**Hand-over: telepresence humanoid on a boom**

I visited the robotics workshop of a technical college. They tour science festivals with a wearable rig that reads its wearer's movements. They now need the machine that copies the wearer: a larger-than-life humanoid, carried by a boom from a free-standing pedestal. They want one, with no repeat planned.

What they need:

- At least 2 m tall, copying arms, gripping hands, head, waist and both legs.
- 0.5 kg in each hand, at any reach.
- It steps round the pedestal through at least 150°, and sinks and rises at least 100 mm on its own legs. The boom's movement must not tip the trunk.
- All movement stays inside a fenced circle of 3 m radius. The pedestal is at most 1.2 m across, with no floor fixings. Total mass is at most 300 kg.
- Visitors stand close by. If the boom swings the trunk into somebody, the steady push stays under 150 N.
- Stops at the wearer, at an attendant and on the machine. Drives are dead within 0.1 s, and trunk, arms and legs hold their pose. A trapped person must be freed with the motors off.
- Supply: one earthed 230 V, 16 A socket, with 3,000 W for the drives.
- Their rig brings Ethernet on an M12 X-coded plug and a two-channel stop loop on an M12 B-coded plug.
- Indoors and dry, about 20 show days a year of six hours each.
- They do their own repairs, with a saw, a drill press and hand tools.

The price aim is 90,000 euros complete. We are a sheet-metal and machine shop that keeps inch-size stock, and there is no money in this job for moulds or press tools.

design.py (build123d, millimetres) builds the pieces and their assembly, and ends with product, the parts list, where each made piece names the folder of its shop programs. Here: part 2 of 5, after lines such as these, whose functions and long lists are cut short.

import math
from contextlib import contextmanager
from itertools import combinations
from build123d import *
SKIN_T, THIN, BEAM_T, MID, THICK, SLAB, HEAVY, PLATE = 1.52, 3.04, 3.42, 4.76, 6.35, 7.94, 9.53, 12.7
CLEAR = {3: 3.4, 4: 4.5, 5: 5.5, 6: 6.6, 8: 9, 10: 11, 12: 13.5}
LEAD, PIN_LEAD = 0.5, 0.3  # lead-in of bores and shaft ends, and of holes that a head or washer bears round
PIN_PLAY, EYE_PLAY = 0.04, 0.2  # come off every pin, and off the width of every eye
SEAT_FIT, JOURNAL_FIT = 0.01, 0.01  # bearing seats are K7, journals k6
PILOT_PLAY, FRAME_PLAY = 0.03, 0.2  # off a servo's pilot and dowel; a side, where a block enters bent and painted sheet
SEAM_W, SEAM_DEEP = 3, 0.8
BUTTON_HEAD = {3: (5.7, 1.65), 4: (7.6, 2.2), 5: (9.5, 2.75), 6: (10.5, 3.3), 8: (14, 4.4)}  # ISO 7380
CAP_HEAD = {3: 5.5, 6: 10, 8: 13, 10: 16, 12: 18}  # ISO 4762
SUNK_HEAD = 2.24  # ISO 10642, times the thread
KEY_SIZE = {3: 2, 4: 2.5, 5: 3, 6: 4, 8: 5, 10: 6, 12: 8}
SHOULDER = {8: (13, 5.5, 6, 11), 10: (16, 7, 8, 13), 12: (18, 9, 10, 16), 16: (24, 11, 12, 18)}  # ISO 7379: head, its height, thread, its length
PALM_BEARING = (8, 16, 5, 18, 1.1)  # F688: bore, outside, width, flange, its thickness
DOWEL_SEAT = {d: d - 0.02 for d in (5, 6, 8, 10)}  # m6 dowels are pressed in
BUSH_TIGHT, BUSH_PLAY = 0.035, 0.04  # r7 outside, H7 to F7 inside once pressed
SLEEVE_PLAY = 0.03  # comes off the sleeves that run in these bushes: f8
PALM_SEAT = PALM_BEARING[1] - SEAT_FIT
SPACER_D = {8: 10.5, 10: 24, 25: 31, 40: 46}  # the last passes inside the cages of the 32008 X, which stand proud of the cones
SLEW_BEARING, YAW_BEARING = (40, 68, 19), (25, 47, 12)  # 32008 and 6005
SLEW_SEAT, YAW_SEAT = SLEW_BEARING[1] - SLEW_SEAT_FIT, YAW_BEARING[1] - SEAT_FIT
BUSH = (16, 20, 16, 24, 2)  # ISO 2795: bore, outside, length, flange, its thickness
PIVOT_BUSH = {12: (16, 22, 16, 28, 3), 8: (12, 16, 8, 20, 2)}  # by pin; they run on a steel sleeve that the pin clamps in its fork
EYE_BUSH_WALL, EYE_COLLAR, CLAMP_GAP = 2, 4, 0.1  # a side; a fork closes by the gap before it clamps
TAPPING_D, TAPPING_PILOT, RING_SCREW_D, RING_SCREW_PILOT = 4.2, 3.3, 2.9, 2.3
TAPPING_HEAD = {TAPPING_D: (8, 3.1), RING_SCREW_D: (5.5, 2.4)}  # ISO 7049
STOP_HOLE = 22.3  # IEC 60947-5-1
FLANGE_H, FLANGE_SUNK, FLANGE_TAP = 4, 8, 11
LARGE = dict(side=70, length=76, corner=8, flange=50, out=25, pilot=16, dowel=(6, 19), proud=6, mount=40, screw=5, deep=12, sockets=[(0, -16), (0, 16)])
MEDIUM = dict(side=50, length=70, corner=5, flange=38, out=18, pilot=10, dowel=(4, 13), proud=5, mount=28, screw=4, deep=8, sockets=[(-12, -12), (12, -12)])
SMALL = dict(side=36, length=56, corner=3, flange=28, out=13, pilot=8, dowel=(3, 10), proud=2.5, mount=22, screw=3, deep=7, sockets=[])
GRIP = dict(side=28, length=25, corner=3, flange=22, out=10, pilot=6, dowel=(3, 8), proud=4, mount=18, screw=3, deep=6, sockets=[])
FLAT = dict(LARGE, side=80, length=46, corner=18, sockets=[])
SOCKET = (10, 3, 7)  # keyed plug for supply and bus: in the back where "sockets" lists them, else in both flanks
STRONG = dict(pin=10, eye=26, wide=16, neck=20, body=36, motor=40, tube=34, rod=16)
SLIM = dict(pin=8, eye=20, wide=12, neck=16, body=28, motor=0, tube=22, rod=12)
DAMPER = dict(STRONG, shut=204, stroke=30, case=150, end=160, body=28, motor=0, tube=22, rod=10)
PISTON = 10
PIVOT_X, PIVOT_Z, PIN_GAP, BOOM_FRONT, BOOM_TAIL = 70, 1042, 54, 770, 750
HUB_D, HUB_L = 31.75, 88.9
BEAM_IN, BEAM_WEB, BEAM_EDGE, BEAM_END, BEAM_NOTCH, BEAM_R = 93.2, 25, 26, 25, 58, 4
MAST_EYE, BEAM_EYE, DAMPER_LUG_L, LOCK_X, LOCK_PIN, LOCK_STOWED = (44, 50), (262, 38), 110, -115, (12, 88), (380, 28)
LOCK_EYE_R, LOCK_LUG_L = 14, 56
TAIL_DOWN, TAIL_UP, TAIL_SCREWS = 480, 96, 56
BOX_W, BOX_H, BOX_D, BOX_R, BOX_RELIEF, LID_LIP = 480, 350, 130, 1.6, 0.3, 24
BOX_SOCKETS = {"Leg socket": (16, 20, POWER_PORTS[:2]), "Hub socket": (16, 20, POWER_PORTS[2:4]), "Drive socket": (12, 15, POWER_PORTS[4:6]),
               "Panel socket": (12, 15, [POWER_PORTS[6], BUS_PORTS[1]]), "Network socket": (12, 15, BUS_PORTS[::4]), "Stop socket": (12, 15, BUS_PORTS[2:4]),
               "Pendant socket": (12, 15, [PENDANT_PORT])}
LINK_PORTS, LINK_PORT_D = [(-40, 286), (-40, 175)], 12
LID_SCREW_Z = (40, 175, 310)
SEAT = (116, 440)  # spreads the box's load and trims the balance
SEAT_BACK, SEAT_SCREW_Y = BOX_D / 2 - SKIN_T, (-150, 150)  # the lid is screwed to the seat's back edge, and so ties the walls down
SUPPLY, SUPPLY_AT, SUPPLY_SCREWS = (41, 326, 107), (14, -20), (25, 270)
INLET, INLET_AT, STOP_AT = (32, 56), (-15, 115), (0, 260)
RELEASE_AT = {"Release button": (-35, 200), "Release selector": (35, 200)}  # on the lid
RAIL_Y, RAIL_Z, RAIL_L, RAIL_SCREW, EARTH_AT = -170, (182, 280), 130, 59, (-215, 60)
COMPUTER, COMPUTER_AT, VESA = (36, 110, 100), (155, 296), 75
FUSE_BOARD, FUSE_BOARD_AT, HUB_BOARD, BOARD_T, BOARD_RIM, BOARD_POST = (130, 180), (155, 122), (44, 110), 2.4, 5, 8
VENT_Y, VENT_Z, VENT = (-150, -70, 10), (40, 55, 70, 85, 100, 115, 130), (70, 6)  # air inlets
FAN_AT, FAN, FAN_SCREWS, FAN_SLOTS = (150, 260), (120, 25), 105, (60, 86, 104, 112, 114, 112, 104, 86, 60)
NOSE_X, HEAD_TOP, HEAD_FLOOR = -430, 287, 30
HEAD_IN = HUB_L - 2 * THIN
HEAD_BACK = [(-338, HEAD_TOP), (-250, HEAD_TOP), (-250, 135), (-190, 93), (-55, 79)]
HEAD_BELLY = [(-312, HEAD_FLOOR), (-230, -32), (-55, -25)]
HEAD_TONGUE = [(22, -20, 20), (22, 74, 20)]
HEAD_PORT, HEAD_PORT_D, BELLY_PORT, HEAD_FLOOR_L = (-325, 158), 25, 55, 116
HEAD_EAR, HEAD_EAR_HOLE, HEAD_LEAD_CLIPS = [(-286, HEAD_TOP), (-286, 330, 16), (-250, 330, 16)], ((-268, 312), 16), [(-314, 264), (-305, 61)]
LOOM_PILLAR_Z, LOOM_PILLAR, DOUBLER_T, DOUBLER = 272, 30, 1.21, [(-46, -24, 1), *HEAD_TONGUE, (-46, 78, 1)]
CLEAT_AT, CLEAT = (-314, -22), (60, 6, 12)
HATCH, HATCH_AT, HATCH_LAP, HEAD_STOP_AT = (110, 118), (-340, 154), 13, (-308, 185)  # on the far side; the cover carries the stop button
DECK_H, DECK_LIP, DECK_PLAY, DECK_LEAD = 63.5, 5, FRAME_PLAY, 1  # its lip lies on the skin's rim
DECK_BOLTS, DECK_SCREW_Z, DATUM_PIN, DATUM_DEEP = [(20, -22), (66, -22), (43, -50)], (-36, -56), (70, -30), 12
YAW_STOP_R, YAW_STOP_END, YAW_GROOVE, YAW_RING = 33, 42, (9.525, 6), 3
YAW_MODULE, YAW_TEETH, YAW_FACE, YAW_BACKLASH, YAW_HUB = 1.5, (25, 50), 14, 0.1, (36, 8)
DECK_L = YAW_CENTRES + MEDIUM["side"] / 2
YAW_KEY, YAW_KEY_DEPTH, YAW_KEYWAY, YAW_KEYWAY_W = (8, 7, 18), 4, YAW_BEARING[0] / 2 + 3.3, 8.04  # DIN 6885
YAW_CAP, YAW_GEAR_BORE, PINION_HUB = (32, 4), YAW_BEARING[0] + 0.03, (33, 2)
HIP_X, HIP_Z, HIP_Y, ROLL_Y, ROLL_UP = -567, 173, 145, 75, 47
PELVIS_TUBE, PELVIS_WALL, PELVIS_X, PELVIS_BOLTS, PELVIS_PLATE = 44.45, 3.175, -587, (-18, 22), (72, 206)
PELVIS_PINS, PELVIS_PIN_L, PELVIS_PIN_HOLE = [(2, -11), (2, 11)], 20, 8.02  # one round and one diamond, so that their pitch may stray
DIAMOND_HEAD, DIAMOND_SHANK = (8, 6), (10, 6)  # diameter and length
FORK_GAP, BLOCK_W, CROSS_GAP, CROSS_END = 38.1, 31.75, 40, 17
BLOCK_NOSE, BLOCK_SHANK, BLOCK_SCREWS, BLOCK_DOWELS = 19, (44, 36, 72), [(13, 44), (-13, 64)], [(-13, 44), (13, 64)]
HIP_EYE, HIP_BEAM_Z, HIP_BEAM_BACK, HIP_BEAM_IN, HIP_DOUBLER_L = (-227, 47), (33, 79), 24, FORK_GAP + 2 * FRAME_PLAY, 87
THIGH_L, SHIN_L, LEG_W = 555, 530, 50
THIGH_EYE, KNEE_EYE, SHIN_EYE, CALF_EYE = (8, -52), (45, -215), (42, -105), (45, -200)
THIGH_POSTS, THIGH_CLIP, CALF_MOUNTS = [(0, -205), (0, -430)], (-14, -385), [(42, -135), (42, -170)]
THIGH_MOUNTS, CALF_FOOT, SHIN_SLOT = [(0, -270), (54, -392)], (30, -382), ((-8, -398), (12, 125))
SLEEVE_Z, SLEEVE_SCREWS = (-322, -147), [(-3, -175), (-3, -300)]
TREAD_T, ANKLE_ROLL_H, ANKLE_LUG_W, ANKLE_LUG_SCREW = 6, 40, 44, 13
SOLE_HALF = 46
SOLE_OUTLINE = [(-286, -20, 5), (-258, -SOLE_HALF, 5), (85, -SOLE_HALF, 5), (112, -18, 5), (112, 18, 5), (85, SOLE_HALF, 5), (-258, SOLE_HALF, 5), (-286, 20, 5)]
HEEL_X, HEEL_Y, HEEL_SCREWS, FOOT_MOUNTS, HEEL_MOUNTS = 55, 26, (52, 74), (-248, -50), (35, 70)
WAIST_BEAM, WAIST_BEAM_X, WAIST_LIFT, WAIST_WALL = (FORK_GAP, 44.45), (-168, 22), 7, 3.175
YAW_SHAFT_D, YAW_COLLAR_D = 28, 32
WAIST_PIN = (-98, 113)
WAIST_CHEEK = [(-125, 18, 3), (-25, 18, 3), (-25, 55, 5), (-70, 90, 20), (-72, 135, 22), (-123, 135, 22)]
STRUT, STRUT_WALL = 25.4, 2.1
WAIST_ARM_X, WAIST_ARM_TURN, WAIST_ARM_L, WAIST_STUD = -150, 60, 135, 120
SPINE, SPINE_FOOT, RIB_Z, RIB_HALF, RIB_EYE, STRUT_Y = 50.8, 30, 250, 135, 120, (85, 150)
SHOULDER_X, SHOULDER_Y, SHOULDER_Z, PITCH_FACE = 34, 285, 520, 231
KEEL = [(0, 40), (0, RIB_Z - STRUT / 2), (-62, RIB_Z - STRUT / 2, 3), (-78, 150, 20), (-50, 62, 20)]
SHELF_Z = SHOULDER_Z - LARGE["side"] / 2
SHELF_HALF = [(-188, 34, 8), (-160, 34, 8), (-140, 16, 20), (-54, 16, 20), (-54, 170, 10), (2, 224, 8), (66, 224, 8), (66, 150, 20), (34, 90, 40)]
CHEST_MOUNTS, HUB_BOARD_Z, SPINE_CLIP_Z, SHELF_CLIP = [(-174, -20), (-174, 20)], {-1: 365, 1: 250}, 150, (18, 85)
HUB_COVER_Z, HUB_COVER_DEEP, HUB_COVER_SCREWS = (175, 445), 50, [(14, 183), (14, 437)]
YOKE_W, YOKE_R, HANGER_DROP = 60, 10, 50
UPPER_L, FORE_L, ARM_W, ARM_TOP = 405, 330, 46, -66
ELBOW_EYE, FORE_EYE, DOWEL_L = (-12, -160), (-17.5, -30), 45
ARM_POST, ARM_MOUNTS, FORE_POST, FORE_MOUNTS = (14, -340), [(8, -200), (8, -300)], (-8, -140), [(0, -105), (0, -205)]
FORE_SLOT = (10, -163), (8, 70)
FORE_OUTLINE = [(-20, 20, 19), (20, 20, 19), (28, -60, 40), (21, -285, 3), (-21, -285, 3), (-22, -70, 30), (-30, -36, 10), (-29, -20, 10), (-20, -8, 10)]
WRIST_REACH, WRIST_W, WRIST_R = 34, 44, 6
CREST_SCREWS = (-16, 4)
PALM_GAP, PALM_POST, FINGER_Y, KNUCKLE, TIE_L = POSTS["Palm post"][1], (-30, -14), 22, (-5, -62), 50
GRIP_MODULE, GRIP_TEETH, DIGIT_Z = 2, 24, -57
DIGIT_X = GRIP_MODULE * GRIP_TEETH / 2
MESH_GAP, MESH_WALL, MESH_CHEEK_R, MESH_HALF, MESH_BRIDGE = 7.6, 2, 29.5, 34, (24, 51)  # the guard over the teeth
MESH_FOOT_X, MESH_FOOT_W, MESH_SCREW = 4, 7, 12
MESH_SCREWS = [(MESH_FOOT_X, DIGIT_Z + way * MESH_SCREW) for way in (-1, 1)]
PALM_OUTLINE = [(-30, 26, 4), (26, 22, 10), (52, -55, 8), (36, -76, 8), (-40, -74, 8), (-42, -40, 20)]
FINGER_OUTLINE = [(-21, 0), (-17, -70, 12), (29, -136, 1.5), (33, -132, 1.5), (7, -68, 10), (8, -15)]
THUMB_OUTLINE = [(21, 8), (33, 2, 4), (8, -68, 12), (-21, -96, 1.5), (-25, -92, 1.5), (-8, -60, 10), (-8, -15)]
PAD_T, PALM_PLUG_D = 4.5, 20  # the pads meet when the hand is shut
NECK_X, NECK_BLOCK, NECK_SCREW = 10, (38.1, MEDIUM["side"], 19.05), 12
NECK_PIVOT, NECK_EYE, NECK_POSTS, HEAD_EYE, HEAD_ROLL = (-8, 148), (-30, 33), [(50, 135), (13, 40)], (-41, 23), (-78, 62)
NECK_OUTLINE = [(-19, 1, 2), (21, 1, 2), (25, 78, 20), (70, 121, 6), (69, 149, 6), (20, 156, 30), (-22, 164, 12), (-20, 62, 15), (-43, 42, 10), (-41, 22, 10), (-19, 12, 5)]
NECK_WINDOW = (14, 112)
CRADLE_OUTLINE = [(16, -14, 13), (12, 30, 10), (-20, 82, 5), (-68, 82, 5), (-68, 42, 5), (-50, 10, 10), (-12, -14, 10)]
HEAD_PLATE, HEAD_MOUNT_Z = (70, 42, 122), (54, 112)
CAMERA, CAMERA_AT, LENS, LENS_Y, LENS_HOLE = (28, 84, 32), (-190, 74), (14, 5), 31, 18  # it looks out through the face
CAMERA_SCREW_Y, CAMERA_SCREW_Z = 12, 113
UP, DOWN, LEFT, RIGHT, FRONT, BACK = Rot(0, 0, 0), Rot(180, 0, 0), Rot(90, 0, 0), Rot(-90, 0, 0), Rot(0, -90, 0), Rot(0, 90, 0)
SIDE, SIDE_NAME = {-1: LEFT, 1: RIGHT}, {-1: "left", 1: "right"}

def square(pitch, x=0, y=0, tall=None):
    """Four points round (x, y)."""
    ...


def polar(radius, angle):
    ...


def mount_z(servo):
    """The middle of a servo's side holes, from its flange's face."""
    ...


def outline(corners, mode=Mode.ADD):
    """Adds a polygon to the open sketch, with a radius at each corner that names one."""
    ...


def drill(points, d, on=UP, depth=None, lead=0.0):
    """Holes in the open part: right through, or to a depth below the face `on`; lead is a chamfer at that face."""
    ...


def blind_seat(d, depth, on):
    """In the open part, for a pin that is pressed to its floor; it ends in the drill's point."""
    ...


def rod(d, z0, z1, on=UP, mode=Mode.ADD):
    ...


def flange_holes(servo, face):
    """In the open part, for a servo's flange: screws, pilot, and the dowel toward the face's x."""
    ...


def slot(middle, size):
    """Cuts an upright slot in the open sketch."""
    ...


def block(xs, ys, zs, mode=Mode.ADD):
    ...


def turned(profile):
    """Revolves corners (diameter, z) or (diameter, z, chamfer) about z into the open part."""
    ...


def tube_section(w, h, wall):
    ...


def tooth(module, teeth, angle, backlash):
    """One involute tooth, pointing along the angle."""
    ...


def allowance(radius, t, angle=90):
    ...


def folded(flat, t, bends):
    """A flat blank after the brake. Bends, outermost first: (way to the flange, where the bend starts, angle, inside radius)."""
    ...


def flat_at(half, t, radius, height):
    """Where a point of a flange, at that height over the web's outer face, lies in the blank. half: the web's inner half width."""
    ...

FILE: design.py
def make_lock_lug():
    """One stands on the lower beam's web close beside each mast cheek, so that the lock pin is in double shear."""
    floor = BEAM_T - BEAM_WEB
    with BuildPart() as part:
        with BuildSketch():
            outline([(-LOCK_LUG_L / 2, floor), (LOCK_LUG_L / 2, floor), (12, LOCK_EYE_R, 12), (-12, LOCK_EYE_R, 12)])
        extrude(amount=MID)
        drill([(0, 0)], LOCK_PIN[0] + 0.5)
    return part.part


def make_tail_upright():
    """Solid bar: the parallelogram's rear link and the ballast."""
    with BuildPart() as upright:
        with BuildSketch(Plane.XY.offset(-TAIL_DOWN)):
            Rectangle(HUB_L, HUB_L)
        extrude(amount=TAIL_DOWN + TAIL_UP)
        for side in SIDE:
            drill([(0, -side * z) for z in (0, PIN_GAP)], BUSH[1], SIDE[side] * Pos(0, 0, HUB_L / 2), HUB_L, LEAD)
        drill(square(TAIL_SCREWS), 8, Pos(0, 0, TAIL_UP), 20)
    return upright.part


# ======== Control box

def board_holes(size, x=0, y=0):
    return square(size[0] - 2 * BOARD_RIM, x, y, size[1] - 2 * BOARD_RIM)


def box_blank():
    """The front and four walls; the blank's x runs across the boom and its y upward."""
    a, b = BOX_W / 2 - SKIN_T, BOX_H / 2 - SKIN_T
    wall = lambda half, x: flat_at(half, SKIN_T, BOX_R, x + BOX_D / 2)
    front = lambda points: [(y, z - BOX_H / 2) for y, z in points]
    cuts = [*((front(ports), d + 0.2) for d, _, ports in BOX_SOCKETS.values()), (front(board_holes(FUSE_BOARD, *FUSE_BOARD_AT)), 4.2),
            (front(square(VESA, *COMPUTER_AT) + [(RAIL_Y + way * RAIL_SCREW, z) for z in RAIL_Z for way in (-1, 1)]), CLEAR[4]),
            ([(-wall(a, x), z - BOX_H / 2) for x, z in LINK_PORTS], LINK_PORT_D),
            ([(way * wall(a, BOX_D / 2 - LID_LIP / 2 - 2), z - BOX_H / 2) for way in (-1, 1) for z in LID_SCREW_Z], CLEAR[4]),
            ([(y, -wall(b, x)) for x, y in square(TAIL_SCREWS)], CLEAR[8]),
            ([(y, -wall(b, x)) for x, y in square(SUPPLY_SCREWS[0], *SUPPLY_AT, SUPPLY_SCREWS[1])], CLEAR[4]),
            (front([EARTH_AT]), CLEAR[4])]
    with BuildSketch() as flat:
        Rectangle(2 * wall(a, BOX_D / 2), 2 * (b - BOX_R - BOX_RELIEF))
        Rectangle(2 * (a - BOX_R - BOX_RELIEF), 2 * wall(b, BOX_D / 2))
        for points, d in cuts:
            with Locations(points):
                Circle(d / 2, mode=Mode.SUBTRACT)
        with Locations((-wall(a, INLET_AT[0]), INLET_AT[1] - BOX_H / 2)):
            Rectangle(*INLET, mode=Mode.SUBTRACT)
    return flat.sketch, SKIN_T, [(way, half - BOX_R, 90, BOX_R) for way, half in (((0, 1), b), ((0, -1), b), ((1, 0), a), ((-1, 0), a))]


def make_control_box():
    with BuildPart() as box:
        add(folded(*box_blank()))
    return box.part


def lid_blank():
    # The side lips take the walls' screws; the top lip stiffens the panel that carries the stop button
    half, edge = BOX_W / 2 - 2 * SKIN_T, BOX_H / 2 - SKIN_T - 0.5
    top, corner = edge - SKIN_T, BOX_R + BOX_RELIEF
    with BuildSketch() as flat:
        with Locations((0, -edge)):
            RectangleRounded(2 * flat_at(half, SKIN_T, BOX_R, LID_LIP), edge + top - corner, 3, align=(Align.CENTER, Align.MIN))
            RectangleRounded(2 * (half - corner), edge + flat_at(top, SKIN_T, BOX_R, LID_LIP), 3, align=(Align.CENTER, Align.MIN))
        with Locations([(-y, SKIN_T + PLATE / 2 - BOX_H / 2) for y in SEAT_SCREW_Y]):
            Circle(CLEAR[4] / 2, mode=Mode.SUBTRACT)
        with Locations([(-y, z - BOX_H / 2) for y in VENT_Y for z in VENT_Z]):
            SlotOverall(*VENT, mode=Mode.SUBTRACT)
        for k, long in enumerate(FAN_SLOTS, -(len(FAN_SLOTS) // 2)):  # the fan blows out through these
            slot((11 * k - FAN_AT[0], FAN_AT[1] - BOX_H / 2), (8, long))
        with Locations(square(FAN_SCREWS, -FAN_AT[0], FAN_AT[1] - BOX_H / 2)):
            Circle(CLEAR[4] / 2, mode=Mode.SUBTRACT)
        with Locations([(-y, z - BOX_H / 2) for y, z in (STOP_AT, *RELEASE_AT.values())]):
            Circle(STOP_HOLE / 2, mode=Mode.SUBTRACT)
        with Locations((-EARTH_AT[0], EARTH_AT[1] - BOX_H / 2)):
            Circle(CLEAR[4] / 2, mode=Mode.SUBTRACT)
    return flat.sketch, SKIN_T, [(way, inside - BOX_R, 90, BOX_R) for way, inside in (((0, 1), top), ((-1, 0), half), ((1, 0), half))]


def make_box_lid():
    with BuildPart() as lid:
        add(folded(*lid_blank()))
        drill([(LID_LIP / 2 + 2, z - BOX_H / 2) for z in LID_SCREW_Z], TAPPING_PILOT, FRONT)
    return lid.part


def make_box_seat():
    with BuildPart() as seat:
        with BuildSketch():
            with Locations((SEAT_BACK - SEAT[0] / 2, 0)):
                RectangleRounded(*SEAT, 6)
        extrude(amount=PLATE)
        drill([(-PLATE / 2, y) for y in SEAT_SCREW_Y], 4, Pos(SEAT_BACK, 0, 0) * BACK, 12)
        drill(square(TAIL_SCREWS), CLEAR[8], Pos(0, 0, PLATE), PLATE, (8 * SUNK_HEAD - CLEAR[8]) / 2)
        drill(square(SUPPLY_SCREWS[0], *SUPPLY_AT, SUPPLY_SCREWS[1]), CLEAR[4])
    return seat.part


def make_board(size):
    with BuildPart() as board:
        with BuildSketch():
            Rectangle(*size)
        extrude(amount=BOARD_T)
        drill(board_holes(size), 3.2)
    return board.part


# ======== Boom head and waist yaw

def head_skin_blank():
    """Both sides in one blank, rolled round the nose; its rim is lowered for the deck's lip; the near side has a lifting ear, the far one a hatch."""
    rim = [(NOSE_X, HEAD_TOP - DECK_LIP), (HEAD_BACK[0][0], HEAD_TOP - DECK_LIP), HEAD_BACK[0]]
    rest = [*HEAD_BACK[2:], *HEAD_TONGUE[::-1], *HEAD_BELLY[::-1]]
    nose = allowance(HEAD_IN / 2, THIN, 180)
    near, far = lambda c: (NOSE_X - c[0], *c[1:]), lambda c: (nose + c[0] - NOSE_X, *c[1:])
    cuts = [([at((0, z)) for z in (0, PIN_GAP) for at in (near, far)], HUB_D + 0.25), ([near(HEAD_PORT)], HEAD_PORT_D), ([near(HEAD_EAR_HOLE[0])], HEAD_EAR_HOLE[1]),
            ([near(p) for p in HEAD_LEAD_CLIPS], CLEAR[4]), ([at((NOSE_X + x, HEAD_TOP + z)) for x, z in DECK_BOLTS for at in (near, far)], CLEAR[8])]
    with BuildSketch() as flat:
        outline([near(c) for c in rim[1:] + HEAD_EAR + rest] + [far(c) for c in reversed(rim[1:] + HEAD_BACK[1:2] + rest)])
        for points, d in cuts:
            with Locations(points):
                Circle(d / 2, mode=Mode.SUBTRACT)
        with Locations(far(HATCH_AT)):
            RectangleRounded(*HATCH, 12, mode=Mode.SUBTRACT)
    return flat.sketch, THIN, [((1, 0), 0, 180, HEAD_IN / 2)]


def hatch_screws(x=0, y=0):
    return [(x + i * (HATCH[0] + HATCH_LAP) / 2, y + j * HATCH[1] / 2) for i in (-1, 1) for j in (-1, 0, 1)]


def make_head_skin():
    with BuildPart() as skin:
        add(folded(*head_skin_blank()))
        drill(hatch_screws(NOSE_X - HATCH_AT[0], HATCH_AT[1]), 4, Pos(0, 0, HUB_L), THIN)
    return skin.part


def make_hatch_cover():
    """Comes off for the yaw's gears and plug, and brings the stop button's contacts out with it."""
    with BuildPart() as cover:
        with BuildSketch():
            with Locations(HATCH_AT):
                RectangleRounded(HATCH[0] + 2 * HATCH_LAP, HATCH[1] + 2 * HATCH_LAP, 8)
        extrude(amount=SKIN_T)
        drill(hatch_screws(*HATCH_AT), CLEAR[4])
        drill([HEAD_STOP_AT], STOP_HOLE)
    return cover.part


def make_tongue_doubler():
    with BuildPart() as doubler:
        with BuildSketch():
            outline(DOUBLER)
        extrude(amount=DOUBLER_T)
        drill([(0, 0), (0, PIN_GAP)], HUB_D + 0.25)
    return doubler.part


def strip_blank(path, inward):
    """A strip between the boom head's sides, whose outer face follows the path; inward: 1 if the inside is to its left."""
    legs = [Vector(*b) - Vector(*a) for a, b in zip(path, path[1:])]
    heading = [math.degrees(math.atan2(leg.Y, leg.X)) for leg in legs]
    run, bends = legs[0].length, []
    for leg, before, after in zip(legs[1:], heading, heading[1:]):
        angle = inward * (after - before)
        setback = (BEAM_R + THIN * (angle > 0)) * math.tan(math.radians(abs(angle)) / 2)
        bends.insert(0, ((1, 0), run - setback, angle, BEAM_R))
        run += allowance(BEAM_R, THIN, angle) + leg.length - 2 * setback
    with BuildSketch() as flat:
        Rectangle(run, HEAD_IN, align=(Align.MIN, Align.CENTER))
    return flat.sketch, THIN, bends


def make_head_back():
    with BuildPart() as back:
        add(folded(*strip_blank(HEAD_BACK, -1)))
        drill([(LOOM_PILLAR_Z - HEAD_TOP, 0)], 4, Pos(HEAD_BACK[1][0] - HEAD_BACK[0][0], 0, 0) * BACK, THIN)
        drill([(CLEAT_AT[0] - HEAD_BACK[0][0], CLEAT_AT[1])], 4, DOWN, THIN)
    return back.part


def make_head_belly():
    with BuildPart() as belly:
        add(folded(*strip_blank(HEAD_BELLY, 1)))
        drill([(BELLY_PORT, 0)], HEAD_PORT_D, Pos(0, 0, THIN), THIN)
    return belly.part


def nose_plan(length, half=HEAD_IN / 2):
    """The boom head's nose, back to that length."""
    outline([(length, -half), (length, half), (0, half), (0, -half)])
    Circle(half)


def make_head_floor():
    with BuildPart() as floor:
        with BuildSketch():
            nose_plan(HEAD_FLOOR_L)
        extrude(amount=PLATE)
        drill([(x, 0) for x in PELVIS_BOLTS], 10)
        round_pin, diamond = (Pos(*spot) * DOWN for spot in PELVIS_PINS)
        drill([(0, 0)], DOWEL_SEAT[8], round_pin, PLATE, LEAD)
        blind_seat(*DIAMOND_SHANK, diamond)
    return floor.part


DECK_LIP_L = HEAD_BACK[0][0] - NOSE_X - 1
YAW_GROOVE_END = YAW_STOP_END - math.degrees((YAW_GROOVE[0] - 8) / 2 / YAW_STOP_R)


def make_yaw_deck():
    seat, wide = YAW_SEAT, YAW_BEARING[2]
    with BuildPart() as deck:
        with BuildSketch(Plane.XY.offset(-DECK_H)):
            nose_plan(DECK_L, HEAD_IN / 2 - DECK_PLAY)
        extrude(amount=DECK_H - DECK_LIP)
        chamfer(deck.edges().group_by(Axis.Z)[0], DECK_LEAD)
        with BuildSketch():
            nose_plan(DECK_LIP_L, HUB_L / 2)
        extrude(amount=-DECK_LIP)
        with BuildSketch():  # the waist's stop pin runs here
            SlotArc(Edge.make_three_point_arc(*(polar(YAW_STOP_R, 180 + way * YAW_GROOVE_END) for way in (-1, 0, 1))), YAW_GROOVE[0])
        extrude(amount=-YAW_GROOVE[1], mode=Mode.SUBTRACT)
        drill([(0, 0)], seat - 5)
        for face in (UP, Pos(0, 0, -DECK_H) * DOWN):
            drill([(0, 0)], seat, face, wide, LEAD)
        for side in SIDE:
            drill([(x, -side * z) for x, z in DECK_BOLTS], 8, SIDE[side] * Pos(0, 0, HEAD_IN / 2 - DECK_PLAY), 21)
        blind_seat(6, DATUM_DEEP, Pos(*DATUM_PIN))
        drill([(-z, way * MEDIUM["mount"] / 2) for z in DECK_SCREW_Z for way in (-1, 1)], 6, Pos(DECK_L, 0, 0) * BACK, 14)
    return deck.part


YAW_TOP = WAIST_LIFT + WAIST_BEAM[1] + 4
YAW_GEAR_Z = -DECK_H - YAW_RING - YAW_HUB[1] - YAW_FACE  # underside of both gears
YAW_SERVO_Z, YAW_KEY_Z = YAW_GEAR_Z - PINION_HUB[1], YAW_GEAR_Z + 3 + YAW_KEY[2] / 2


def make_yaw_shaft():
    top, end, (wide, _, long) = YAW_TOP, YAW_GEAR_Z + LEAD, YAW_KEY
    with BuildPart() as shaft:
        turned([(0, end), (YAW_BEARING[0] + JOURNAL_FIT, end, LEAD), (YAW_BEARING[0] + JOURNAL_FIT, 0), (YAW_COLLAR_D, 0), (YAW_COLLAR_D, WAIST_LIFT), (YAW_SHAFT_D, WAIST_LIFT), (YAW_SHAFT_D, top, 1), (0, top)])
        drill([(0, 0)], 8, Pos(0, 0, end) * DOWN, 18)
        with BuildSketch(Plane.YZ.offset(YAW_BEARING[0] / 2 - YAW_KEY_DEPTH)):
            with Locations((0, YAW_KEY_Z)):
                SlotOverall(long, wide, rotation=90)
        extrude(amount=10, mode=Mode.SUBTRACT)
    return shaft.part


def toothed(teeth):
    with BuildSketch() as wheel:
        Circle(YAW_MODULE * (teeth / 2 - 1.25))
        add([tooth(YAW_MODULE, teeth, 360 * k / teeth, YAW_BACKLASH) for k in range(teeth)])
    return wheel.sketch


def make_yaw_gear():
    with BuildPart() as gear:
        extrude(toothed(YAW_TEETH[1]), YAW_FACE)
        rod(YAW_HUB[0], YAW_FACE, YAW_FACE + YAW_HUB[1])
        drill([(0, 0)], YAW_GEAR_BORE)
        block((0, YAW_KEYWAY), (-YAW_KEYWAY_W / 2, YAW_KEYWAY_W / 2), (0, YAW_FACE + YAW_HUB[1]), Mode.SUBTRACT)
    return gear.part


def make_yaw_pinion():
    with BuildPart() as pinion:
        extrude(toothed(YAW_TEETH[0]), YAW_FACE)
        rod(PINION_HUB[0], -PINION_HUB[1], 0)
        flange_holes(MEDIUM, UP)
    return pinion.part


def make_yaw_servo_plate():
    middle = YAW_SERVO_Z + mount_z(MEDIUM)
    with BuildPart() as plate:
        with BuildSketch():
            outline([(-25, DECK_SCREW_Z[0] + 10, 4), (-25, middle - 24, 4), (25, middle - 24, 4), (25, DECK_SCREW_Z[0] + 10, 4)])
        extrude(amount=THICK)
        drill([(way * MEDIUM["mount"] / 2, z) for z in DECK_SCREW_Z for way in (-1, 1)], CLEAR[6])
        drill(square(MEDIUM["mount"], 0, middle), CLEAR[4])
    return plate.part


# ======== Pelvis and legs

PELVIS_TOP = HIP_Z + ROLL_UP + LARGE["side"] / 2


def make_pelvis_arm():
    with BuildPart() as arm:
        extrude(Plane.YZ.offset(PELVIS_X - NOSE_X - PELVIS_TUBE / 2 - 6) * tube_section(PELVIS_TUBE, PELVIS_TUBE, PELVIS_WALL),
                NOSE_X - PELVIS_X + PELVIS_TUBE / 2 + 6 + PELVIS_BOLTS[1] + 16)
        drill([(x, 0) for x in PELVIS_BOLTS], CLEAR[10])
        drill(PELVIS_PINS, PELVIS_PIN_HOLE, Pos(0, 0, PELVIS_TUBE / 2), PELVIS_WALL, PIN_LEAD)
    return arm.part


def make_pelvis_column():
    with BuildPart() as column:
        extrude(tube_section(PELVIS_TUBE, PELVIS_TUBE, PELVIS_WALL), PELVIS_TOP - HEAD_FLOOR)
    return column.part


def make_pelvis_plate():
    with BuildPart() as plate:
        with BuildSketch():
            RectangleRounded(*PELVIS_PLATE, 8)
        extrude(amount=HEAVY)
        drill([p for side in SIDE for p in square(LARGE["mount"], 0, side * ROLL_Y)], CLEAR[5])
        drill([(0, 0)], 16)  # vents the column
    return plate.part


def hip_beam_blank():
    at = lambda z: flat_at(HIP_BEAM_IN / 2, THIN, THIN, HIP_BEAM_Z[1] - z)
    (x, z), notch = HIP_EYE, at(HIP_BEAM_Z[1] - 2 * THIN - 1)
    half = [(x + 32, notch, 2), (x - 14, at(z + 18), 13), (x - 14, at(HIP_BEAM_Z[0]), 13), (HIP_BEAM_BACK, at(HIP_BEAM_Z[0]), 3)]
    with BuildSketch() as flat:
        outline(half + [(x, -y, r) for x, y, r in reversed(half)])
    return flat.sketch, THIN, [((0, way), HIP_BEAM_IN / 2 - THIN, 90, THIN) for way in (-1, 1)]


def make_hip_beam():
    with BuildPart() as beam:
        add(folded(*hip_beam_blank()))
        drill([(HIP_EYE[0], HIP_BEAM_Z[1] - HIP_EYE[1])], STRONG["pin"], LEFT)
        drill([(x, HIP_BEAM_Z[1] - z) for x, z in BLOCK_SCREWS], CLEAR[6], LEFT)
        drill([(x, HIP_BEAM_Z[1] - z) for x, z in BLOCK_DOWELS], 8, LEFT)
    return beam.part


def make_hip_doubler():
    """Doubles each flange round the actuator's pin."""
    (x, z), low, high = HIP_EYE, HIP_BEAM_Z[0] + 3, HIP_BEAM_Z[1] - 2 * THIN - 4
    with BuildPart() as doubler:
        with BuildSketch():
            outline([(x - 11, low, 10), (x - 11 + HIP_DOUBLER_L, low, 3), (x - 11 + HIP_DOUBLER_L, high, 3), (x + 32, high, 2), (x - 11, z + 15, 10)])
        extrude(amount=THIN)
        drill([HIP_EYE], STRONG["pin"])
    return doubler.part


def make_hip_rib():
    """Closes the channel behind the lug, so that the roll torque goes into both flanges edgewise. It is."""
    half, low, high = HIP_BEAM_IN / 2 - 0.1, HIP_BEAM_Z[0] + 1, HIP_BEAM_Z[1] - THIN
    with BuildPart() as rib:
        with BuildSketch():
            outline([(-half, low), (half, low), (half, high, THIN + 1), (-half, high, THIN + 1)])
        extrude(amount=THICK)
    return rib.part


def make_hip_lug():
    reach, low, high = HIP_Y - ROLL_Y - HIP_BEAM_IN / 2 - THIN, HIP_BEAM_Z[0] - ROLL_UP, HIP_BEAM_Z[1] - ROLL_UP - 2 * THIN
    with BuildPart() as lug:
        with BuildSketch():
            outline([(-24, -24, 14), (24, -24, 14), (reach, low), (reach, high), (-24, high, 14)])
        extrude(amount=HEAVY)
        flange_holes(LARGE, UP)
    return lug.part


def make_pivot_block():
    """Carries the hip's or the knee's bushes: a narrow nose for the fork, and a shank as wide as the fork's gap.
    Its dowel holes are reamed together with those of its hip beam or thigh plates, and the set is marked."""
    wide, start, end = BLOCK_SHANK
    with BuildPart() as part:
        with BuildSketch():
            outline([(-BLOCK_NOSE, -BLOCK_NOSE, BLOCK_NOSE - 1), (BLOCK_NOSE, -BLOCK_NOSE, BLOCK_NOSE - 1), (wide / 2, start - 4), (wide / 2, end, 2), (-wide / 2, end, 2), (-wide / 2, start - 4)])
        extrude(amount=FORK_GAP / 2, both=True)
        for way in (-1, 1):
            block((-wide, wide), (-wide, start), (way * BLOCK_W / 2, way * FORK_GAP), Mode.SUBTRACT)
        for face in (UP, DOWN):
            drill([(0, 0)], PIVOT_BUSH[12][1], face * Pos(0, 0, BLOCK_W / 2), BLOCK_W, LEAD)
        drill(BLOCK_SCREWS, 6)
        for face in (UP, DOWN):
            drill([(x, y if face is UP else -y) for x, y in BLOCK_DOWELS], DOWEL_SEAT[8], face * Pos(0, 0, FORK_GAP / 2), FORK_GAP, LEAD)
    return part.part


def make_cross_block():
    """The universal joint of waist and ankles: a bore along y, and one along x above it."""
    with BuildPart() as cross:
        with BuildSketch(Plane.XY.offset(-CROSS_END)):
            Rectangle(BLOCK_W, BLOCK_W)
        extrude(amount=CROSS_GAP + 2 * CROSS_END)
        for face in (LEFT, RIGHT, Pos(0, 0, CROSS_GAP) * FRONT, Pos(0, 0, CROSS_GAP) * BACK):
            drill([(0, 0)], PIVOT_BUSH[12][1], face * Pos(0, 0, BLOCK_W / 2), BLOCK_W, LEAD)
    return cross.part


def lug(eye, edge, radius=13):
    """Corners that lead an outline, going down, from its edge round an eye."""
    (x, y), rise = eye, eye[0] + radius - edge
    return [(edge, y + radius + rise * 0.6, 8), (x + radius, y + radius * 0.8, radius - 2), (x + radius, y - radius * 0.8, radius - 2), (edge, y - radius - rise * 0.6, 8)]


def pin_holes(points, d, t):
    """Reamed holes in a plate, with a lead-in from either face."""
    drill(points, d, Pos(0, 0, t), t, PIN_LEAD)
    drill([(x, -y) for x, y in points], d, DOWN, t, PIN_LEAD)


def make_thigh_plate():
    edge, end = LEG_W / 2, BLOCK_SHANK[1] - THIGH_L
    with BuildPart() as plate:
        with BuildSketch():
            outline([(-edge, edge, edge - 0.5), (edge, edge, edge - 0.5), *lug(KNEE_EYE, edge), *lug(THIGH_MOUNTS[1], edge, 9), (edge, end, 8), (-edge, end, 8)])
        extrude(amount=THICK)
        pin_holes([(0, 0)], 12, THICK)
        pin_holes([THIGH_EYE, KNEE_EYE], STRONG["pin"], THICK)
        drill([(x, z - THIGH_L) for x, z in BLOCK_DOWELS], 8)
        drill(THIGH_POSTS + [(x, z - THIGH_L) for x, z in BLOCK_SCREWS], CLEAR[6])
        drill(THIGH_MOUNTS, 5)
        drill([THIGH_CLIP], CLEAR[4])
    return plate.part

def make_shin_plate():
    edge, fin, (tab, tab_z) = LEG_W / 2, SHIN_EYE[0] + 13, CALF_FOOT
    with BuildPart() as plate:
        with BuildSketch():
            outline([(-edge, edge, edge - 0.5), (edge, edge, edge - 0.5), (edge, SHIN_EYE[1] + 32, 8), (fin, SHIN_EYE[1] + 9, 11), (fin, CALF_EYE[1] - 10, 9), (edge, CALF_EYE[1] - 10, 3),
                     (edge, tab_z + 16, 4), (tab + 5, tab_z + 4, 4), (tab + 5, tab_z - 4, 4), (edge, tab_z - 16, 4), (edge, -SHIN_L - edge, edge - 0.5), (-edge, -SHIN_L - edge, edge - 0.5)])
            slot(*SHIN_SLOT)
        extrude(amount=THICK)
        pin_holes([(0, 0), (0, -SHIN_L)], 12, THICK)
        pin_holes([SHIN_EYE], STRONG["pin"], THICK)
        pin_holes([CALF_EYE], SLIM["pin"], THICK)
        drill(SLEEVE_SCREWS, 6)
        drill(CALF_MOUNTS, 5)
        drill([CALF_FOOT], 3)
    return plate.part


SLEEVE_FRONT = -LEG_W / 2 - 2 * THIN


def sleeve_blank():
    half = FORK_GAP / 2 + THICK
    with BuildSketch() as flat:
        RectangleRounded(SLEEVE_Z[1] - SLEEVE_Z[0], 2 * flat_at(half, THIN, THIN, LEG_W / 2 - 5 - SLEEVE_FRONT), 2)
    return flat.sketch, THIN, [((0, way), half - THIN, 90, THIN) for way in (-1, 1)]


def make_shin_sleeve():
    with BuildPart() as sleeve:
        add(folded(*sleeve_blank()))
        drill([(sum(SLEEVE_Z) / 2 - z, x - SLEEVE_FRONT) for x, z in SLEEVE_SCREWS], CLEAR[6], LEFT)
    return sleeve.part


def make_spacer_post(d, length, screw):
    with BuildPart() as post:
        turned([(0, 0), (d, 0, 0.3), (d, length, 0.3), (0, length)])
        for face in (DOWN, Pos(0, 0, length)):
            drill([(0, 0)], screw, face, 2.5 * screw)
    return post.part


def make_spacer(bore, length):
    with BuildPart() as spacer:
        turned([(bore + 0.1, 0, 0.3), (SPACER_D[bore], 0), (SPACER_D[bore], length), (bore + 0.1, length, 0.3)])
    return spacer.part


PIVOT_GAP = {12: FORK_GAP, 8: MEDIUM["side"]}


def make_pivot_sleeve(d):
    """The journal of a pivot: the pin clamps it in the fork, and it turns in both bushes."""
    outside, half = PIVOT_BUSH[d][0] - SLEEVE_PLAY, (PIVOT_GAP[d] - CLAMP_GAP) / 2
    with BuildPart() as sleeve:
        turned([(d, -half, 0.3), (outside, -half, 0.3), (outside, half, 0.3), (d, half, 0.3)])
    return sleeve.part


def make_eye_bush(d, gap):
    """Two meet nose to nose in an eye and fill its fork; the pin clamps them, and the eye turns free between their collars."""
    nose, collar, start, end = d + 2 * EYE_BUSH_WALL, d + 2 * EYE_COLLAR, {unit["pin"]: unit["wide"] / 2 for unit in (STRONG, SLIM)}[d], (gap - CLAMP_GAP) / 2
    with BuildPart() as bush:
        turned([(d, 0, 0.3), (nose, 0, 0.3), (nose, start), (collar, start), (collar, end, LEAD), (d, end, 0.3)])
    return bush.part


def sole_screws():
    return square(FORK_GAP + HEAVY, tall=2 * ANKLE_LUG_SCREW) + [(x, 0) for x in HEEL_SCREWS]


def make_sole():
    with BuildPart() as sole:
        with BuildSketch():
            outline(SOLE_OUTLINE)
            with Locations((-150, 0)):
                RectangleRounded(200, 50, 12, mode=Mode.SUBTRACT)
        extrude(amount=THICK)
        drill(sole_screws(), CLEAR[5], DOWN, THICK, (5 * SUNK_HEAD - CLEAR[5]) / 2)
        for side in SIDE:
            drill([(x, -side * THICK / 2) for x in FOOT_MOUNTS + HEEL_MOUNTS], 3, SIDE[side] * Pos(0, 0, SOLE_HALF), 9)
    return sole.part


def make_tread():
    with BuildPart() as tread:
        with BuildSketch():
            outline(SOLE_OUTLINE)
        extrude(amount=TREAD_T)
        drill(sole_screws(), 12)  # the sole's screws stay within reach
    return tread.part


def make_ankle_lug():
    half = ANKLE_LUG_W / 2
    with BuildPart() as part:
        with BuildSketch():
            outline([(-half, -ANKLE_ROLL_H), (half, -ANKLE_ROLL_H), (14, 15, 13), (-14, 15, 13)])
        extrude(amount=HEAVY)
        drill([(0, 0)], 12)
        drill([(way * ANKLE_LUG_SCREW, HEAVY / 2) for way in (-1, 1)], 5, Pos(0, -ANKLE_ROLL_H, 0) * LEFT, 14)
    return part.part


def make_heel_post():
    high = ANKLE_ROLL_H + CROSS_GAP
    with BuildPart() as post:
        with BuildSketch():
            outline([(HEEL_X - 11, 0), (HEEL_SCREWS[1] + 8, 0), (HEEL_X + 11, 40, 30), (HEEL_X + 11, high + 11, 10), (HEEL_X - 11, high + 11, 10)])
        extrude(amount=HEAVY)
        drill([(HEEL_X, high)], SLIM["pin"])
        drill([(x, HEAVY / 2) for x in HEEL_SCREWS], 5, LEFT, 14)
    return post.part


# ======== Waist and torso

def make_waist_beam():
    with BuildPart() as beam:
        extrude(Plane.YZ.offset(WAIST_BEAM_X[0]) * tube_section(*WAIST_BEAM, WAIST_WALL), WAIST_BEAM_X[1] - WAIST_BEAM_X[0])
        drill([(0, 0)], YAW_SHAFT_D + 0.2)
        drill([(-YAW_STOP_R, 0)], DOWEL_SEAT[8])
    return beam.part


def make_waist_cheek():
    with BuildPart() as cheek:
        with BuildSketch():
            outline(WAIST_CHEEK)
        extrude(amount=THICK)
        drill([WAIST_PIN], 12)
    return cheek.part


def make_waist_arm():
    with BuildPart() as arm:
        extrude(Plane.YZ.offset(-STRUT) * tube_section(STRUT, STRUT, WAIST_WALL), WAIST_ARM_L + STRUT)
        split(bisect_by=Plane((0, 0, 0), z_dir=(*polar(1, WAIST_ARM_TURN - 90), 0)))
        drill([(WAIST_STUD, 0)], STRONG["pin"], LEFT)
    return arm.part


def make_spine():
    with BuildPart() as spine:
        extrude(Plane.XY.offset(SPINE_FOOT) * tube_section(SPINE, SPINE, WAIST_WALL), SHELF_Z - THICK - SPINE_FOOT)
        back = Pos(SPINE / 2, 0, 0) * BACK
        drill([(-z, y) for middle in HUB_BOARD_Z.values() for y, z in board_holes(HUB_BOARD, 0, middle)], 3, back, WAIST_WALL)
        drill([(-SPINE_CLIP_Z, 0)], 4, back, WAIST_WALL)
        for side in SIDE:
            drill([(x, -side * z) for x, z in HUB_COVER_SCREWS], 3, SIDE[side] * Pos(0, 0, SPINE / 2), WAIST_WALL)
    return spine.part


def make_spine_lug():
    with BuildPart() as part:
        with BuildSketch():
            outline([(-14, -15, 13), (14, -15, 13), (16, 8, 20), (SPINE / 2 - 2.5, SPINE_FOOT), (2.5 - SPINE / 2, SPINE_FOOT), (-16, 8, 20)])
        extrude(amount=THICK)
        drill([(0, 0)], 12)
    return part.part


def make_keel():
    """The gusset in front of the spine, under the rib."""
    with BuildPart() as keel:
        with BuildSketch():
            outline(KEEL)
        extrude(amount=THIN)
    return keel.part


def make_rib():
    with BuildPart() as rib:
        extrude(Plane.XZ * tube_section(STRUT, STRUT, WAIST_WALL), RIB_HALF, both=True)
        drill([(0, side * RIB_EYE) for side in SIDE], STRONG["pin"], FRONT)
    return rib.part


STRUT_RISE = SHELF_Z - THICK - RIB_Z - STRUT / 2
STRUT_LEAN = math.degrees(math.atan2(STRUT_Y[1] - STRUT_Y[0], STRUT_RISE))
STRUT_L = STRUT_RISE / math.cos(math.radians(STRUT_LEAN))


def make_strut():
    level = (0, -math.sin(math.radians(STRUT_LEAN)), math.cos(math.radians(STRUT_LEAN)))
    with BuildPart() as strut:
        extrude(Plane.XY.offset(-STRUT) * tube_section(STRUT, STRUT, STRUT_WALL), STRUT_L + 2 * STRUT)
        split(bisect_by=Plane((0, 0, 0), z_dir=level))
        split(bisect_by=Plane((0, 0, STRUT_L), z_dir=level), keep=Keep.BOTTOM)
    return strut.part


def make_shoulder_plate():
    with BuildPart() as plate:
        with BuildSketch():
            outline(SHELF_HALF + [(x, -y, r) for x, y, r in reversed(SHELF_HALF)])
        extrude(amount=THICK)
        drill([p for side in SIDE for p in square(LARGE["mount"], SHOULDER_X, side * (PITCH_FACE + mount_z(LARGE)))], CLEAR[5])
        drill(square(SMALL["out"], NECK_X), 3)
        drill(CHEST_MOUNTS + [(SHELF_CLIP[0], side * SHELF_CLIP[1]) for side in SIDE], CLEAR[4])
    return plate.part


# ======== Arms

def bracket_blank(t, radius, width, base, flange, corner):
    """An L whose flange rises with its inner face at x = 0; base and flange are inside lengths."""
    end = flat_at(0, t, radius, t + flange)
    with BuildSketch() as flat:
        outline([(-base, -width / 2, 4), (end, -width / 2, corner), (end, width / 2, corner), (-base, width / 2, 4)])
    return flat.sketch, t, [((1, 0), -radius, 90, radius)]


YOKE_REACH = SHOULDER_Y - PITCH_FACE - SLAB
YOKE = (SLAB, YOKE_R, YOKE_W, YOKE_REACH + YOKE_W / 2, LARGE["side"] / 2 + 28, 22)
HANGER = (SLAB, YOKE_R, YOKE_W - 4, -mount_z(LARGE) + 22, HANGER_DROP + 27, 20)
WRIST_BRACKET = (THIN, WRIST_R, WRIST_W, SMALL["side"] / 2 + 14, WRIST_REACH + 16, 3)


def make_shoulder_yoke():
    with BuildPart() as yoke:
        add(folded(*bracket_blank(*YOKE)))
        drill(square(LARGE["mount"], -YOKE_REACH), CLEAR[5])
        drill([(-YOKE_REACH, way * x) for way in (-1, 1) for x in CREST_SCREWS], 4)  # for either side
        flange_holes(LARGE, Pos(0, 0, SLAB + LARGE["side"] / 2) * FRONT)
    return yoke.part


def make_arm_hanger():
    with BuildPart() as hanger:
        add(folded(*bracket_blank(*HANGER)))
        flange_holes(MEDIUM, Pos(mount_z(LARGE), 0, 0) * Rot(0, 0, 180))
        flange_holes(LARGE, Pos(0, 0, SLAB + HANGER_DROP) * FRONT)
    return hanger.part


def make_servo_bracket():
    """Holds a small servo at each wrist and at the neck's foot."""
    with BuildPart() as bracket:
        add(folded(*bracket_blank(*WRIST_BRACKET)))
        flange_holes(SMALL, Pos(-SMALL["side"] / 2, 0, 0) * Rot(0, 0, 90))
        drill(square(SMALL["mount"], THIN + WRIST_REACH), CLEAR[3], FRONT)
    return bracket.part


TWIST_Z, FORE_TWIST_Z = -HANGER_DROP - SLAB, WRIST_REACH + THIN - FORE_L


def make_arm_plate():
    edge = ARM_W / 2
    with BuildPart() as plate:
        with BuildSketch():
            outline([(-edge, ARM_TOP, 3), (edge, ARM_TOP, 3), (edge, 50 - UPPER_L, 30), (edge + 8, -UPPER_L - 24, 26), (-edge - 2, -UPPER_L - 24, 22), (-edge, 50 - UPPER_L)])
        extrude(amount=THIN)
        drill(square(MEDIUM["mount"], 0, TWIST_Z + mount_z(MEDIUM)) + [ARM_POST], CLEAR[4])
        drill([ELBOW_EYE, (0, -UPPER_L)], SLIM["pin"])
        drill(ARM_MOUNTS, 3)
    return plate.part


def make_forearm_plate():
    with BuildPart() as plate:
        with BuildSketch():
            outline(FORE_OUTLINE)
            slot(*FORE_SLOT)
        extrude(amount=MID)
        drill([(0, 0)], PIVOT_BUSH[8][1])
        drill([FORE_EYE], DOWEL_SEAT[8])
        drill(square(SMALL["mount"], 0, FORE_TWIST_Z - mount_z(SMALL)), CLEAR[3])
        drill([FORE_POST], CLEAR[4])
        drill(FORE_MOUNTS, 4)
    return plate.part


# ======== Hands

def make_palm(driven):
    """The driven plate sits on the wrist servo and carries the grip servo; the other runs on a bearing."""
    with BuildPart() as palm:
        with BuildSketch():
            outline(PALM_OUTLINE)
        extrude(amount=THIN)
        drill([(-DIGIT_X, DIGIT_Z)], PALM_SEAT)
        drill([PALM_POST], CLEAR[4])
        if driven:
            flange_holes(SMALL, UP)
            drill(square(GRIP["mount"], DIGIT_X, DIGIT_Z) + MESH_SCREWS, CLEAR[3])
        else:
            drill([(0, 0)], PALM_SEAT)
            drill([(DIGIT_X, DIGIT_Z)], PALM_PLUG_D)  # the driver's way to the thumb
    return palm.part


def digit_root(toward, first):
    """The root disc, with the teeth that mesh between thumb and middle finger; toward is 1 if they face +x."""
    Circle(GRIP_MODULE * (GRIP_TEETH / 2 - 1.25))
    if first is not None:
        angles = [360 / GRIP_TEETH * (first + k) for k in range(9)]
        add([tooth(GRIP_MODULE, GRIP_TEETH, a if toward > 0 else 180 - a, 0.2) for a in angles])


def make_finger(geared):
    with BuildPart() as finger:
        with BuildSketch():
            outline(FINGER_OUTLINE)
            digit_root(1, -1 if geared else None)
        extrude(amount=THICK)
        drill([(0, 0)], SLIM["pin"])
        drill([KNUCKLE], DOWEL_SEAT[5])
    return finger.part


def make_thumb():
    with BuildPart() as thumb:
        with BuildSketch():
            outline(THUMB_OUTLINE)
            digit_root(-1, -1.5)
        extrude(amount=THICK)
        flange_holes(GRIP, UP)
    return thumb.part


def make_mesh_guard():
    """A tunnel round the mesh of thumb and middle finger, about the pitch point: two cheeks stand proud of the teeth,
    and a wedge fills the nip at either end. Its foot stands on the palm plate; turned over, it fits the other hand."""
    half, pivots, tip = MESH_GAP / 2 + MESH_WALL, [(way * DIGIT_X, 0) for way in (-1, 1)], GRIP_MODULE * (GRIP_TEETH + 2)
    with BuildPart() as guard:
        with BuildSketch():
            with Locations(pivots):
                Circle(MESH_CHEEK_R)
            Rectangle(*MESH_BRIDGE)
            RectangleRounded(2 * MESH_HALF, 2 * MESH_CHEEK_R + 2, 12, mode=Mode.INTERSECT)
            with Locations([(2 * x, 0) for x, _ in pivots]):  # ways for the servo's flange and the fingers' spacers
                SlotCenterToCenter(2 * DIGIT_X, GRIP["flange"] + 2, mode=Mode.SUBTRACT)
        extrude(amount=half, both=True)
        drill(pivots, tip + 2, Pos(0, 0, MESH_GAP / 2), MESH_GAP)
        for way in (-1, 1):
            block((way * MESH_BRIDGE[0] / 2, way * tip), (-tip, tip), (-MESH_GAP / 2, MESH_GAP / 2), Mode.SUBTRACT)
            block((-tip, tip), (way * MESH_BRIDGE[1] / 2, way * tip), (-MESH_GAP / 2, MESH_GAP / 2), Mode.SUBTRACT)
        with BuildSketch(Plane.XY.offset(-PALM_GAP / 2)):
            with Locations((MESH_FOOT_X, 0)):
                SlotCenterToCenter(2 * MESH_SCREW, MESH_FOOT_W, rotation=90)
        extrude(amount=PALM_GAP / 2 - half)
        drill([(MESH_FOOT_X, way * MESH_SCREW) for way in (-1, 1)], RING_SCREW_PILOT, Pos(0, 0, -PALM_GAP / 2) * DOWN, 12)
    return guard.part


def make_pad(digit, span):
    """Faces the gripping edge of a digit."""
    with BuildPart() as pad:
        with BuildSketch():
            outline(digit)
            offset(amount=PAD_T)
            outline(span, Mode.INTERSECT)
            outline(digit, Mode.SUBTRACT)
        extrude(amount=THICK)
    return pad.part


# ======== Neck

def make_neck_block():
    long, wide, high = NECK_BLOCK
    with BuildPart() as part:
        with BuildSketch(Plane.XZ):
            Rectangle(long, high, align=(Align.CENTER, Align.MIN))
        extrude(amount=wide / 2, both=True)
        flange_holes(SMALL, UP)
        for side in SIDE:
            drill([(way * NECK_SCREW, -side * high / 2) for way in (-1, 1)], 4, SIDE[side] * Pos(0, 0, wide / 2), 10)
    return part.part


def make_neck_cheek():
    with BuildPart() as cheek:
        with BuildSketch():
            outline(NECK_OUTLINE)
            with Locations(NECK_WINDOW):
                RectangleRounded(14, 18, 2, mode=Mode.SUBTRACT)
        extrude(amount=THIN)
        drill([NECK_PIVOT, NECK_EYE], SLIM["pin"])
        drill([(way * NECK_SCREW, NECK_BLOCK[2] / 2) for way in (-1, 1)] + NECK_POSTS, CLEAR[4])
    return cheek.part


def make_cradle_plate():
    with BuildPart() as plate:
        with BuildSketch():
            outline(CRADLE_OUTLINE)
        extrude(amount=MID)
        drill([(0, 0)], PIVOT_BUSH[8][1])
        drill([HEAD_EYE], DOWEL_SEAT[8])
        drill(square(SMALL["mount"], HEAD_ROLL[0] - mount_z(SMALL), HEAD_ROLL[1]), CLEAR[3])
    return plate.part


def make_head_plate():
    wide, low, high = HEAD_PLATE
    with BuildPart() as plate:
        with BuildSketch():
            outline([(-wide / 2, low, 3), (wide / 2, low, 3), (wide / 2, high, 3), (-wide / 2, high, 3)])
            with Locations((0, 93)):
                RectangleRounded(44, 22, 6, mode=Mode.SUBTRACT)
        extrude(amount=SLAB)
        flange_holes(SMALL, Pos(0, HEAD_ROLL[1], 0))
        drill([(way * CAMERA_SCREW_Y, CAMERA_SCREW_Z) for way in (-1, 1)], 4)
        for face, way in ((FRONT, 1), (BACK, -1)):
            drill([(way * SLAB / 2, z) for z in HEAD_MOUNT_Z], 4, face * Pos(0, 0, wide / 2), 12)
    return plate.part


CAMERA_TOP, CAMERA_REACH = CAMERA_AT[1] + CAMERA[2] / 2, HEAD_ROLL[0] - SLAB - THIN - CAMERA_AT[0]
CAMERA_BRACKET = (THIN, WRIST_R, 40, CAMERA_REACH + 9, CAMERA_SCREW_Z + 8 - CAMERA_TOP - THIN, 3)


def make_camera_bracket():
    with BuildPart() as bracket:
        add(folded(*bracket_blank(*CAMERA_BRACKET)))
        drill([(-CAMERA_REACH, way * CAMERA_SCREW_Y) for way in (-1, 1)], CLEAR[4])
        drill([(CAMERA_SCREW_Z - CAMERA_TOP, way * CAMERA_SCREW_Y) for way in (-1, 1)], CLEAR[4], FRONT)
    return bracket.part


# ======== Bought parts, drawn to their sizes

def key_socket(top, across, deep):
    extrude(Plane.XY.offset(top) * Face(Wire.make_polygon([polar(across / math.sqrt(3), 60 * k) for k in range(6)])), deep, dir=(0, 0, -1), mode=Mode.SUBTRACT)


def make_screw(standard, d, length):
    with BuildPart() as screw:
        rod(d, -length, 0)
        if standard == "ISO7380":
            head, top = BUTTON_HEAD[d]
            turned([(0, 0), (head, 0), (head, 0.2 * top), (0.82 * head, 0.68 * top), (0.56 * head + 0.4, top), (0, top)])
        elif standard == "ISO4762":
            top = d
            rod(CAP_HEAD[d], 0, top)
        else:
            top = 0
            turned([(0, 0), (SUNK_HEAD * d, 0), (d, (1 - SUNK_HEAD) * d / 2), (0, (1 - SUNK_HEAD) * d / 2)])
        key_socket(top, KEY_SIZE[d], 0.4 * d)
    return screw.part


def make_tapping_screw(length, d=TAPPING_D):
    head, high = TAPPING_HEAD[d]
    with BuildPart() as screw:
        turned([(0, -length), (d, -length, 1), (d, 0), (head, 0), (head, high, 1), (0, high)])
    return screw.part


def make_nut(d, across, high, overall=None):
    with BuildPart() as nut:
        with BuildSketch():
            RegularPolygon(across / 2, 6, major_radius=False)
        extrude(amount=high)
        if overall:
            rod(0.93 * across, high, overall)
        drill([(0, 0)], d)
    return nut.part


def make_pin(d, length):
    """ISO 7379 shoulder screw."""
    head, high, thread, long = SHOULDER[d]
    with BuildPart() as pin:
        turned([(0, high), (head, high, LEAD), (head, 0), (d - PIN_PLAY, 0), (d - PIN_PLAY, -length, 0.3), (thread, -length), (thread, -length - long, LEAD), (0, -length - long)])
        key_socket(high, d / 2, 0.6 * high)
    return pin.part


def make_ring(bore, d, length, flange=None, thick=0):
    """A bearing's ring, a bush or a roller, standing on z = 0; a flange is at its top."""
    with BuildPart() as part:
        rod(d, 0, length)
        if flange:
            rod(flange, length - thick, length)
        drill([(0, 0)], bore)
    return part.part


def make_bush(bore, d, *rest):
    return make_ring(bore + BUSH_PLAY, d + BUSH_TIGHT, *rest)


def make_flanged_ring(inner):
    bore, outside, wide, flange, thick = PALM_BEARING
    between, middle = SPACER_D[bore] + 2, thick - wide / 2
    with BuildPart() as part:
        if inner:
            rod(between, thick - wide, thick)
            rod(between + 2, middle - 1, middle + 1)
            drill([(0, 0)], bore)
        else:
            rod(outside, thick - wide, 0)
            rod(flange, 0, thick)
            drill([(0, 0)], between + 1.2)
            rod(between + 2.06, middle - 1.03, middle + 1.03, mode=Mode.SUBTRACT)
    return part.part


def make_dowel(d, length):
    with BuildPart() as dowel:
        turned([(0, 0), (d, 0, LEAD), (d, length, LEAD), (0, length)])
    return dowel.part


def make_diamond_pin():
    """Its shank stands on z = 0, shut in by the pelvis arm; the head below is relieved so that it bears along x only."""
    (d, long), (shank, deep) = DIAMOND_HEAD, DIAMOND_SHANK
    with BuildPart() as pin:
        turned([(0, -long), (d, -long, 1), (d, 0), (shank, 0), (shank, deep, LEAD), (0, deep)])
        with BuildSketch():
            Circle(shank)
            outline([(0.65 * d, 0), (0, 0.4 * d), (-0.65 * d, 0), (0, -0.4 * d)], Mode.SUBTRACT)
        extrude(amount=-long, mode=Mode.SUBTRACT)
    return pin.part


def servo_holes(servo):
    """The case's tapped holes, each as the place of its mouth."""
    if servo in (GRIP, FLAT):
        return [Pos(x, y, -FLANGE_H - servo["length"]) * DOWN for x, y in square(servo["mount"])]
    return [Pos(way * servo["side"] / 2, y, z) * face for way, face in ((-1, FRONT), (1, BACK)) for y, z in square(servo["mount"], 0, mount_z(servo))]


def servo_sockets(servo):
    """Each socket's mouth, looking out."""
    back = -FLANGE_H - servo["length"]
    flanks = [Pos(0, 0, back + SOCKET[2]) * SIDE[way] * Pos(0, 0, servo["side"] / 2 + SOCKET[1]) for way in SIDE]
    return [Pos(x, y, back - SOCKET[1]) * DOWN for x, y in servo["sockets"]] or flanks


IDLER_H = (PALM_GAP - SMALL["length"]) / 2 - PALM_BEARING[4]


def make_servo_case(servo):
    back = -FLANGE_H - servo["length"]
    with BuildPart() as case:
        with BuildSketch(Plane.XY.offset(back)) as section:
            Rectangle(servo["side"], servo["side"])
            chamfer(section.vertices(), servo["corner"])
        extrude(amount=servo["length"])
        with Locations(servo_sockets(servo)):
            Box(SOCKET[0], SOCKET[2], SOCKET[1], align=(Align.CENTER, Align.CENTER, Align.MAX))
        drill([(0, 0)], servo["flange"] + 0.1, Pos(0, 0, -FLANGE_H), FLANGE_SUNK + 0.05)
        for mouth in servo_holes(servo):
            drill([(0, 0)], servo["screw"], mouth, servo["deep"])
        if servo is SMALL:  # boss for an idler
            rod(SPACER_D[8], back - IDLER_H, back)
            drill([(0, 0)], 8, Pos(0, 0, back - IDLER_H) * DOWN, IDLER_H)
            drill([(0, 0)], 6, Pos(0, 0, back) * DOWN, 13)
    return case.part


def make_servo_flange(servo):
    """Its dowel stands on the x axis."""
    with BuildPart() as flange:
        rod(servo["flange"], -FLANGE_H - FLANGE_SUNK, 0)
        rod(servo["pilot"] - PILOT_PLAY, 0, servo["proud"])
        rod(servo["dowel"][0] - PILOT_PLAY, 0, servo["proud"], Pos(servo["dowel"][1], 0, 0))
        chamfer(flange.edges().group_by(Axis.Z)[-1], LEAD)
        drill(square(servo["out"]), servo["screw"], UP, FLANGE_TAP)
    return flange.part


def actuator_eye(unit, way):
    """An eye about y at the origin, with its neck along z."""
    half = (unit["wide"] - EYE_PLAY) / 2
    rod(unit["eye"], -half, half, LEFT)
    block((-unit["rod"] * 0.35, unit["rod"] * 0.35), (-half, half), (0, way * unit["neck"]))
    if "ball" in unit:
        Sphere(unit["ball"][0] / 2 + 0.03, rotation=(90, 0, 0), mode=Mode.SUBTRACT)
    else:
        drill([(0, 0)], unit["pin"] + 2 * EYE_BUSH_WALL + BUSH_PLAY, LEFT)


def actuator_socket(unit):
    return Vector(unit["motor"] + unit["body"] / 2 + SOCKET[1], 0, unit["neck"] + 14)


def make_actuator_case(unit):
    start, rod_d = unit["neck"] + 4, unit["rod"]
    with BuildPart() as case:
        actuator_eye(unit, 1)
        with BuildSketch(Plane.XY.offset(unit["neck"])):
            with Locations((unit["motor"] / 2, 0)):
                RectangleRounded(unit["motor"] + unit["body"], unit["body"], 8) if unit["motor"] else Circle(unit["body"] / 2)
        boxed = unit["neck"] + unit["can"][1] if "can" in unit else unit["case"]
        extrude(amount=boxed - unit["neck"])
        rod(unit["tube"], boxed, unit["end"])
        if "can" in unit:  # a seam parts the motor from its gearbox, and a sunk screw holds its end cap
            deep, wide = unit["can"][0], unit["body"]
            middle = unit["motor"] + (wide - deep) / 2
            for z, less in ((boxed, 2 * SEAM_DEEP), (boxed + SEAM_W, 0)):
                with BuildSketch(Plane.XY.offset(z)):
                    with Locations((middle, 0)):
                        SlotOverall(deep - less, wide - less)
                extrude(amount=unit["case"] - z)
            for side in SIDE:
                drill([(middle, -side * (unit["case"] - 24))], 7, SIDE[side] * Pos(0, 0, wide / 2), 1.5)
        if unit is not DAMPER:
            with Locations(actuator_socket(unit) - Vector(SOCKET[1], 0, 0)):
                Box(2 * SOCKET[1], SOCKET[2], SOCKET[0])
        rod(rod_d + 3.1, start, start + PISTON + unit["stroke"], mode=Mode.SUBTRACT)
        rod(rod_d + 0.1, start, unit["end"], mode=Mode.SUBTRACT)
    return case.part


def make_actuator_rod(unit):
    end = unit["neck"] + 4 - unit["shut"]
    with BuildPart() as part:
        actuator_eye(unit, -1)
        rod(unit["rod"], end, -unit["neck"])
        rod(unit["rod"] + 3, end, end + PISTON)
    return part.part
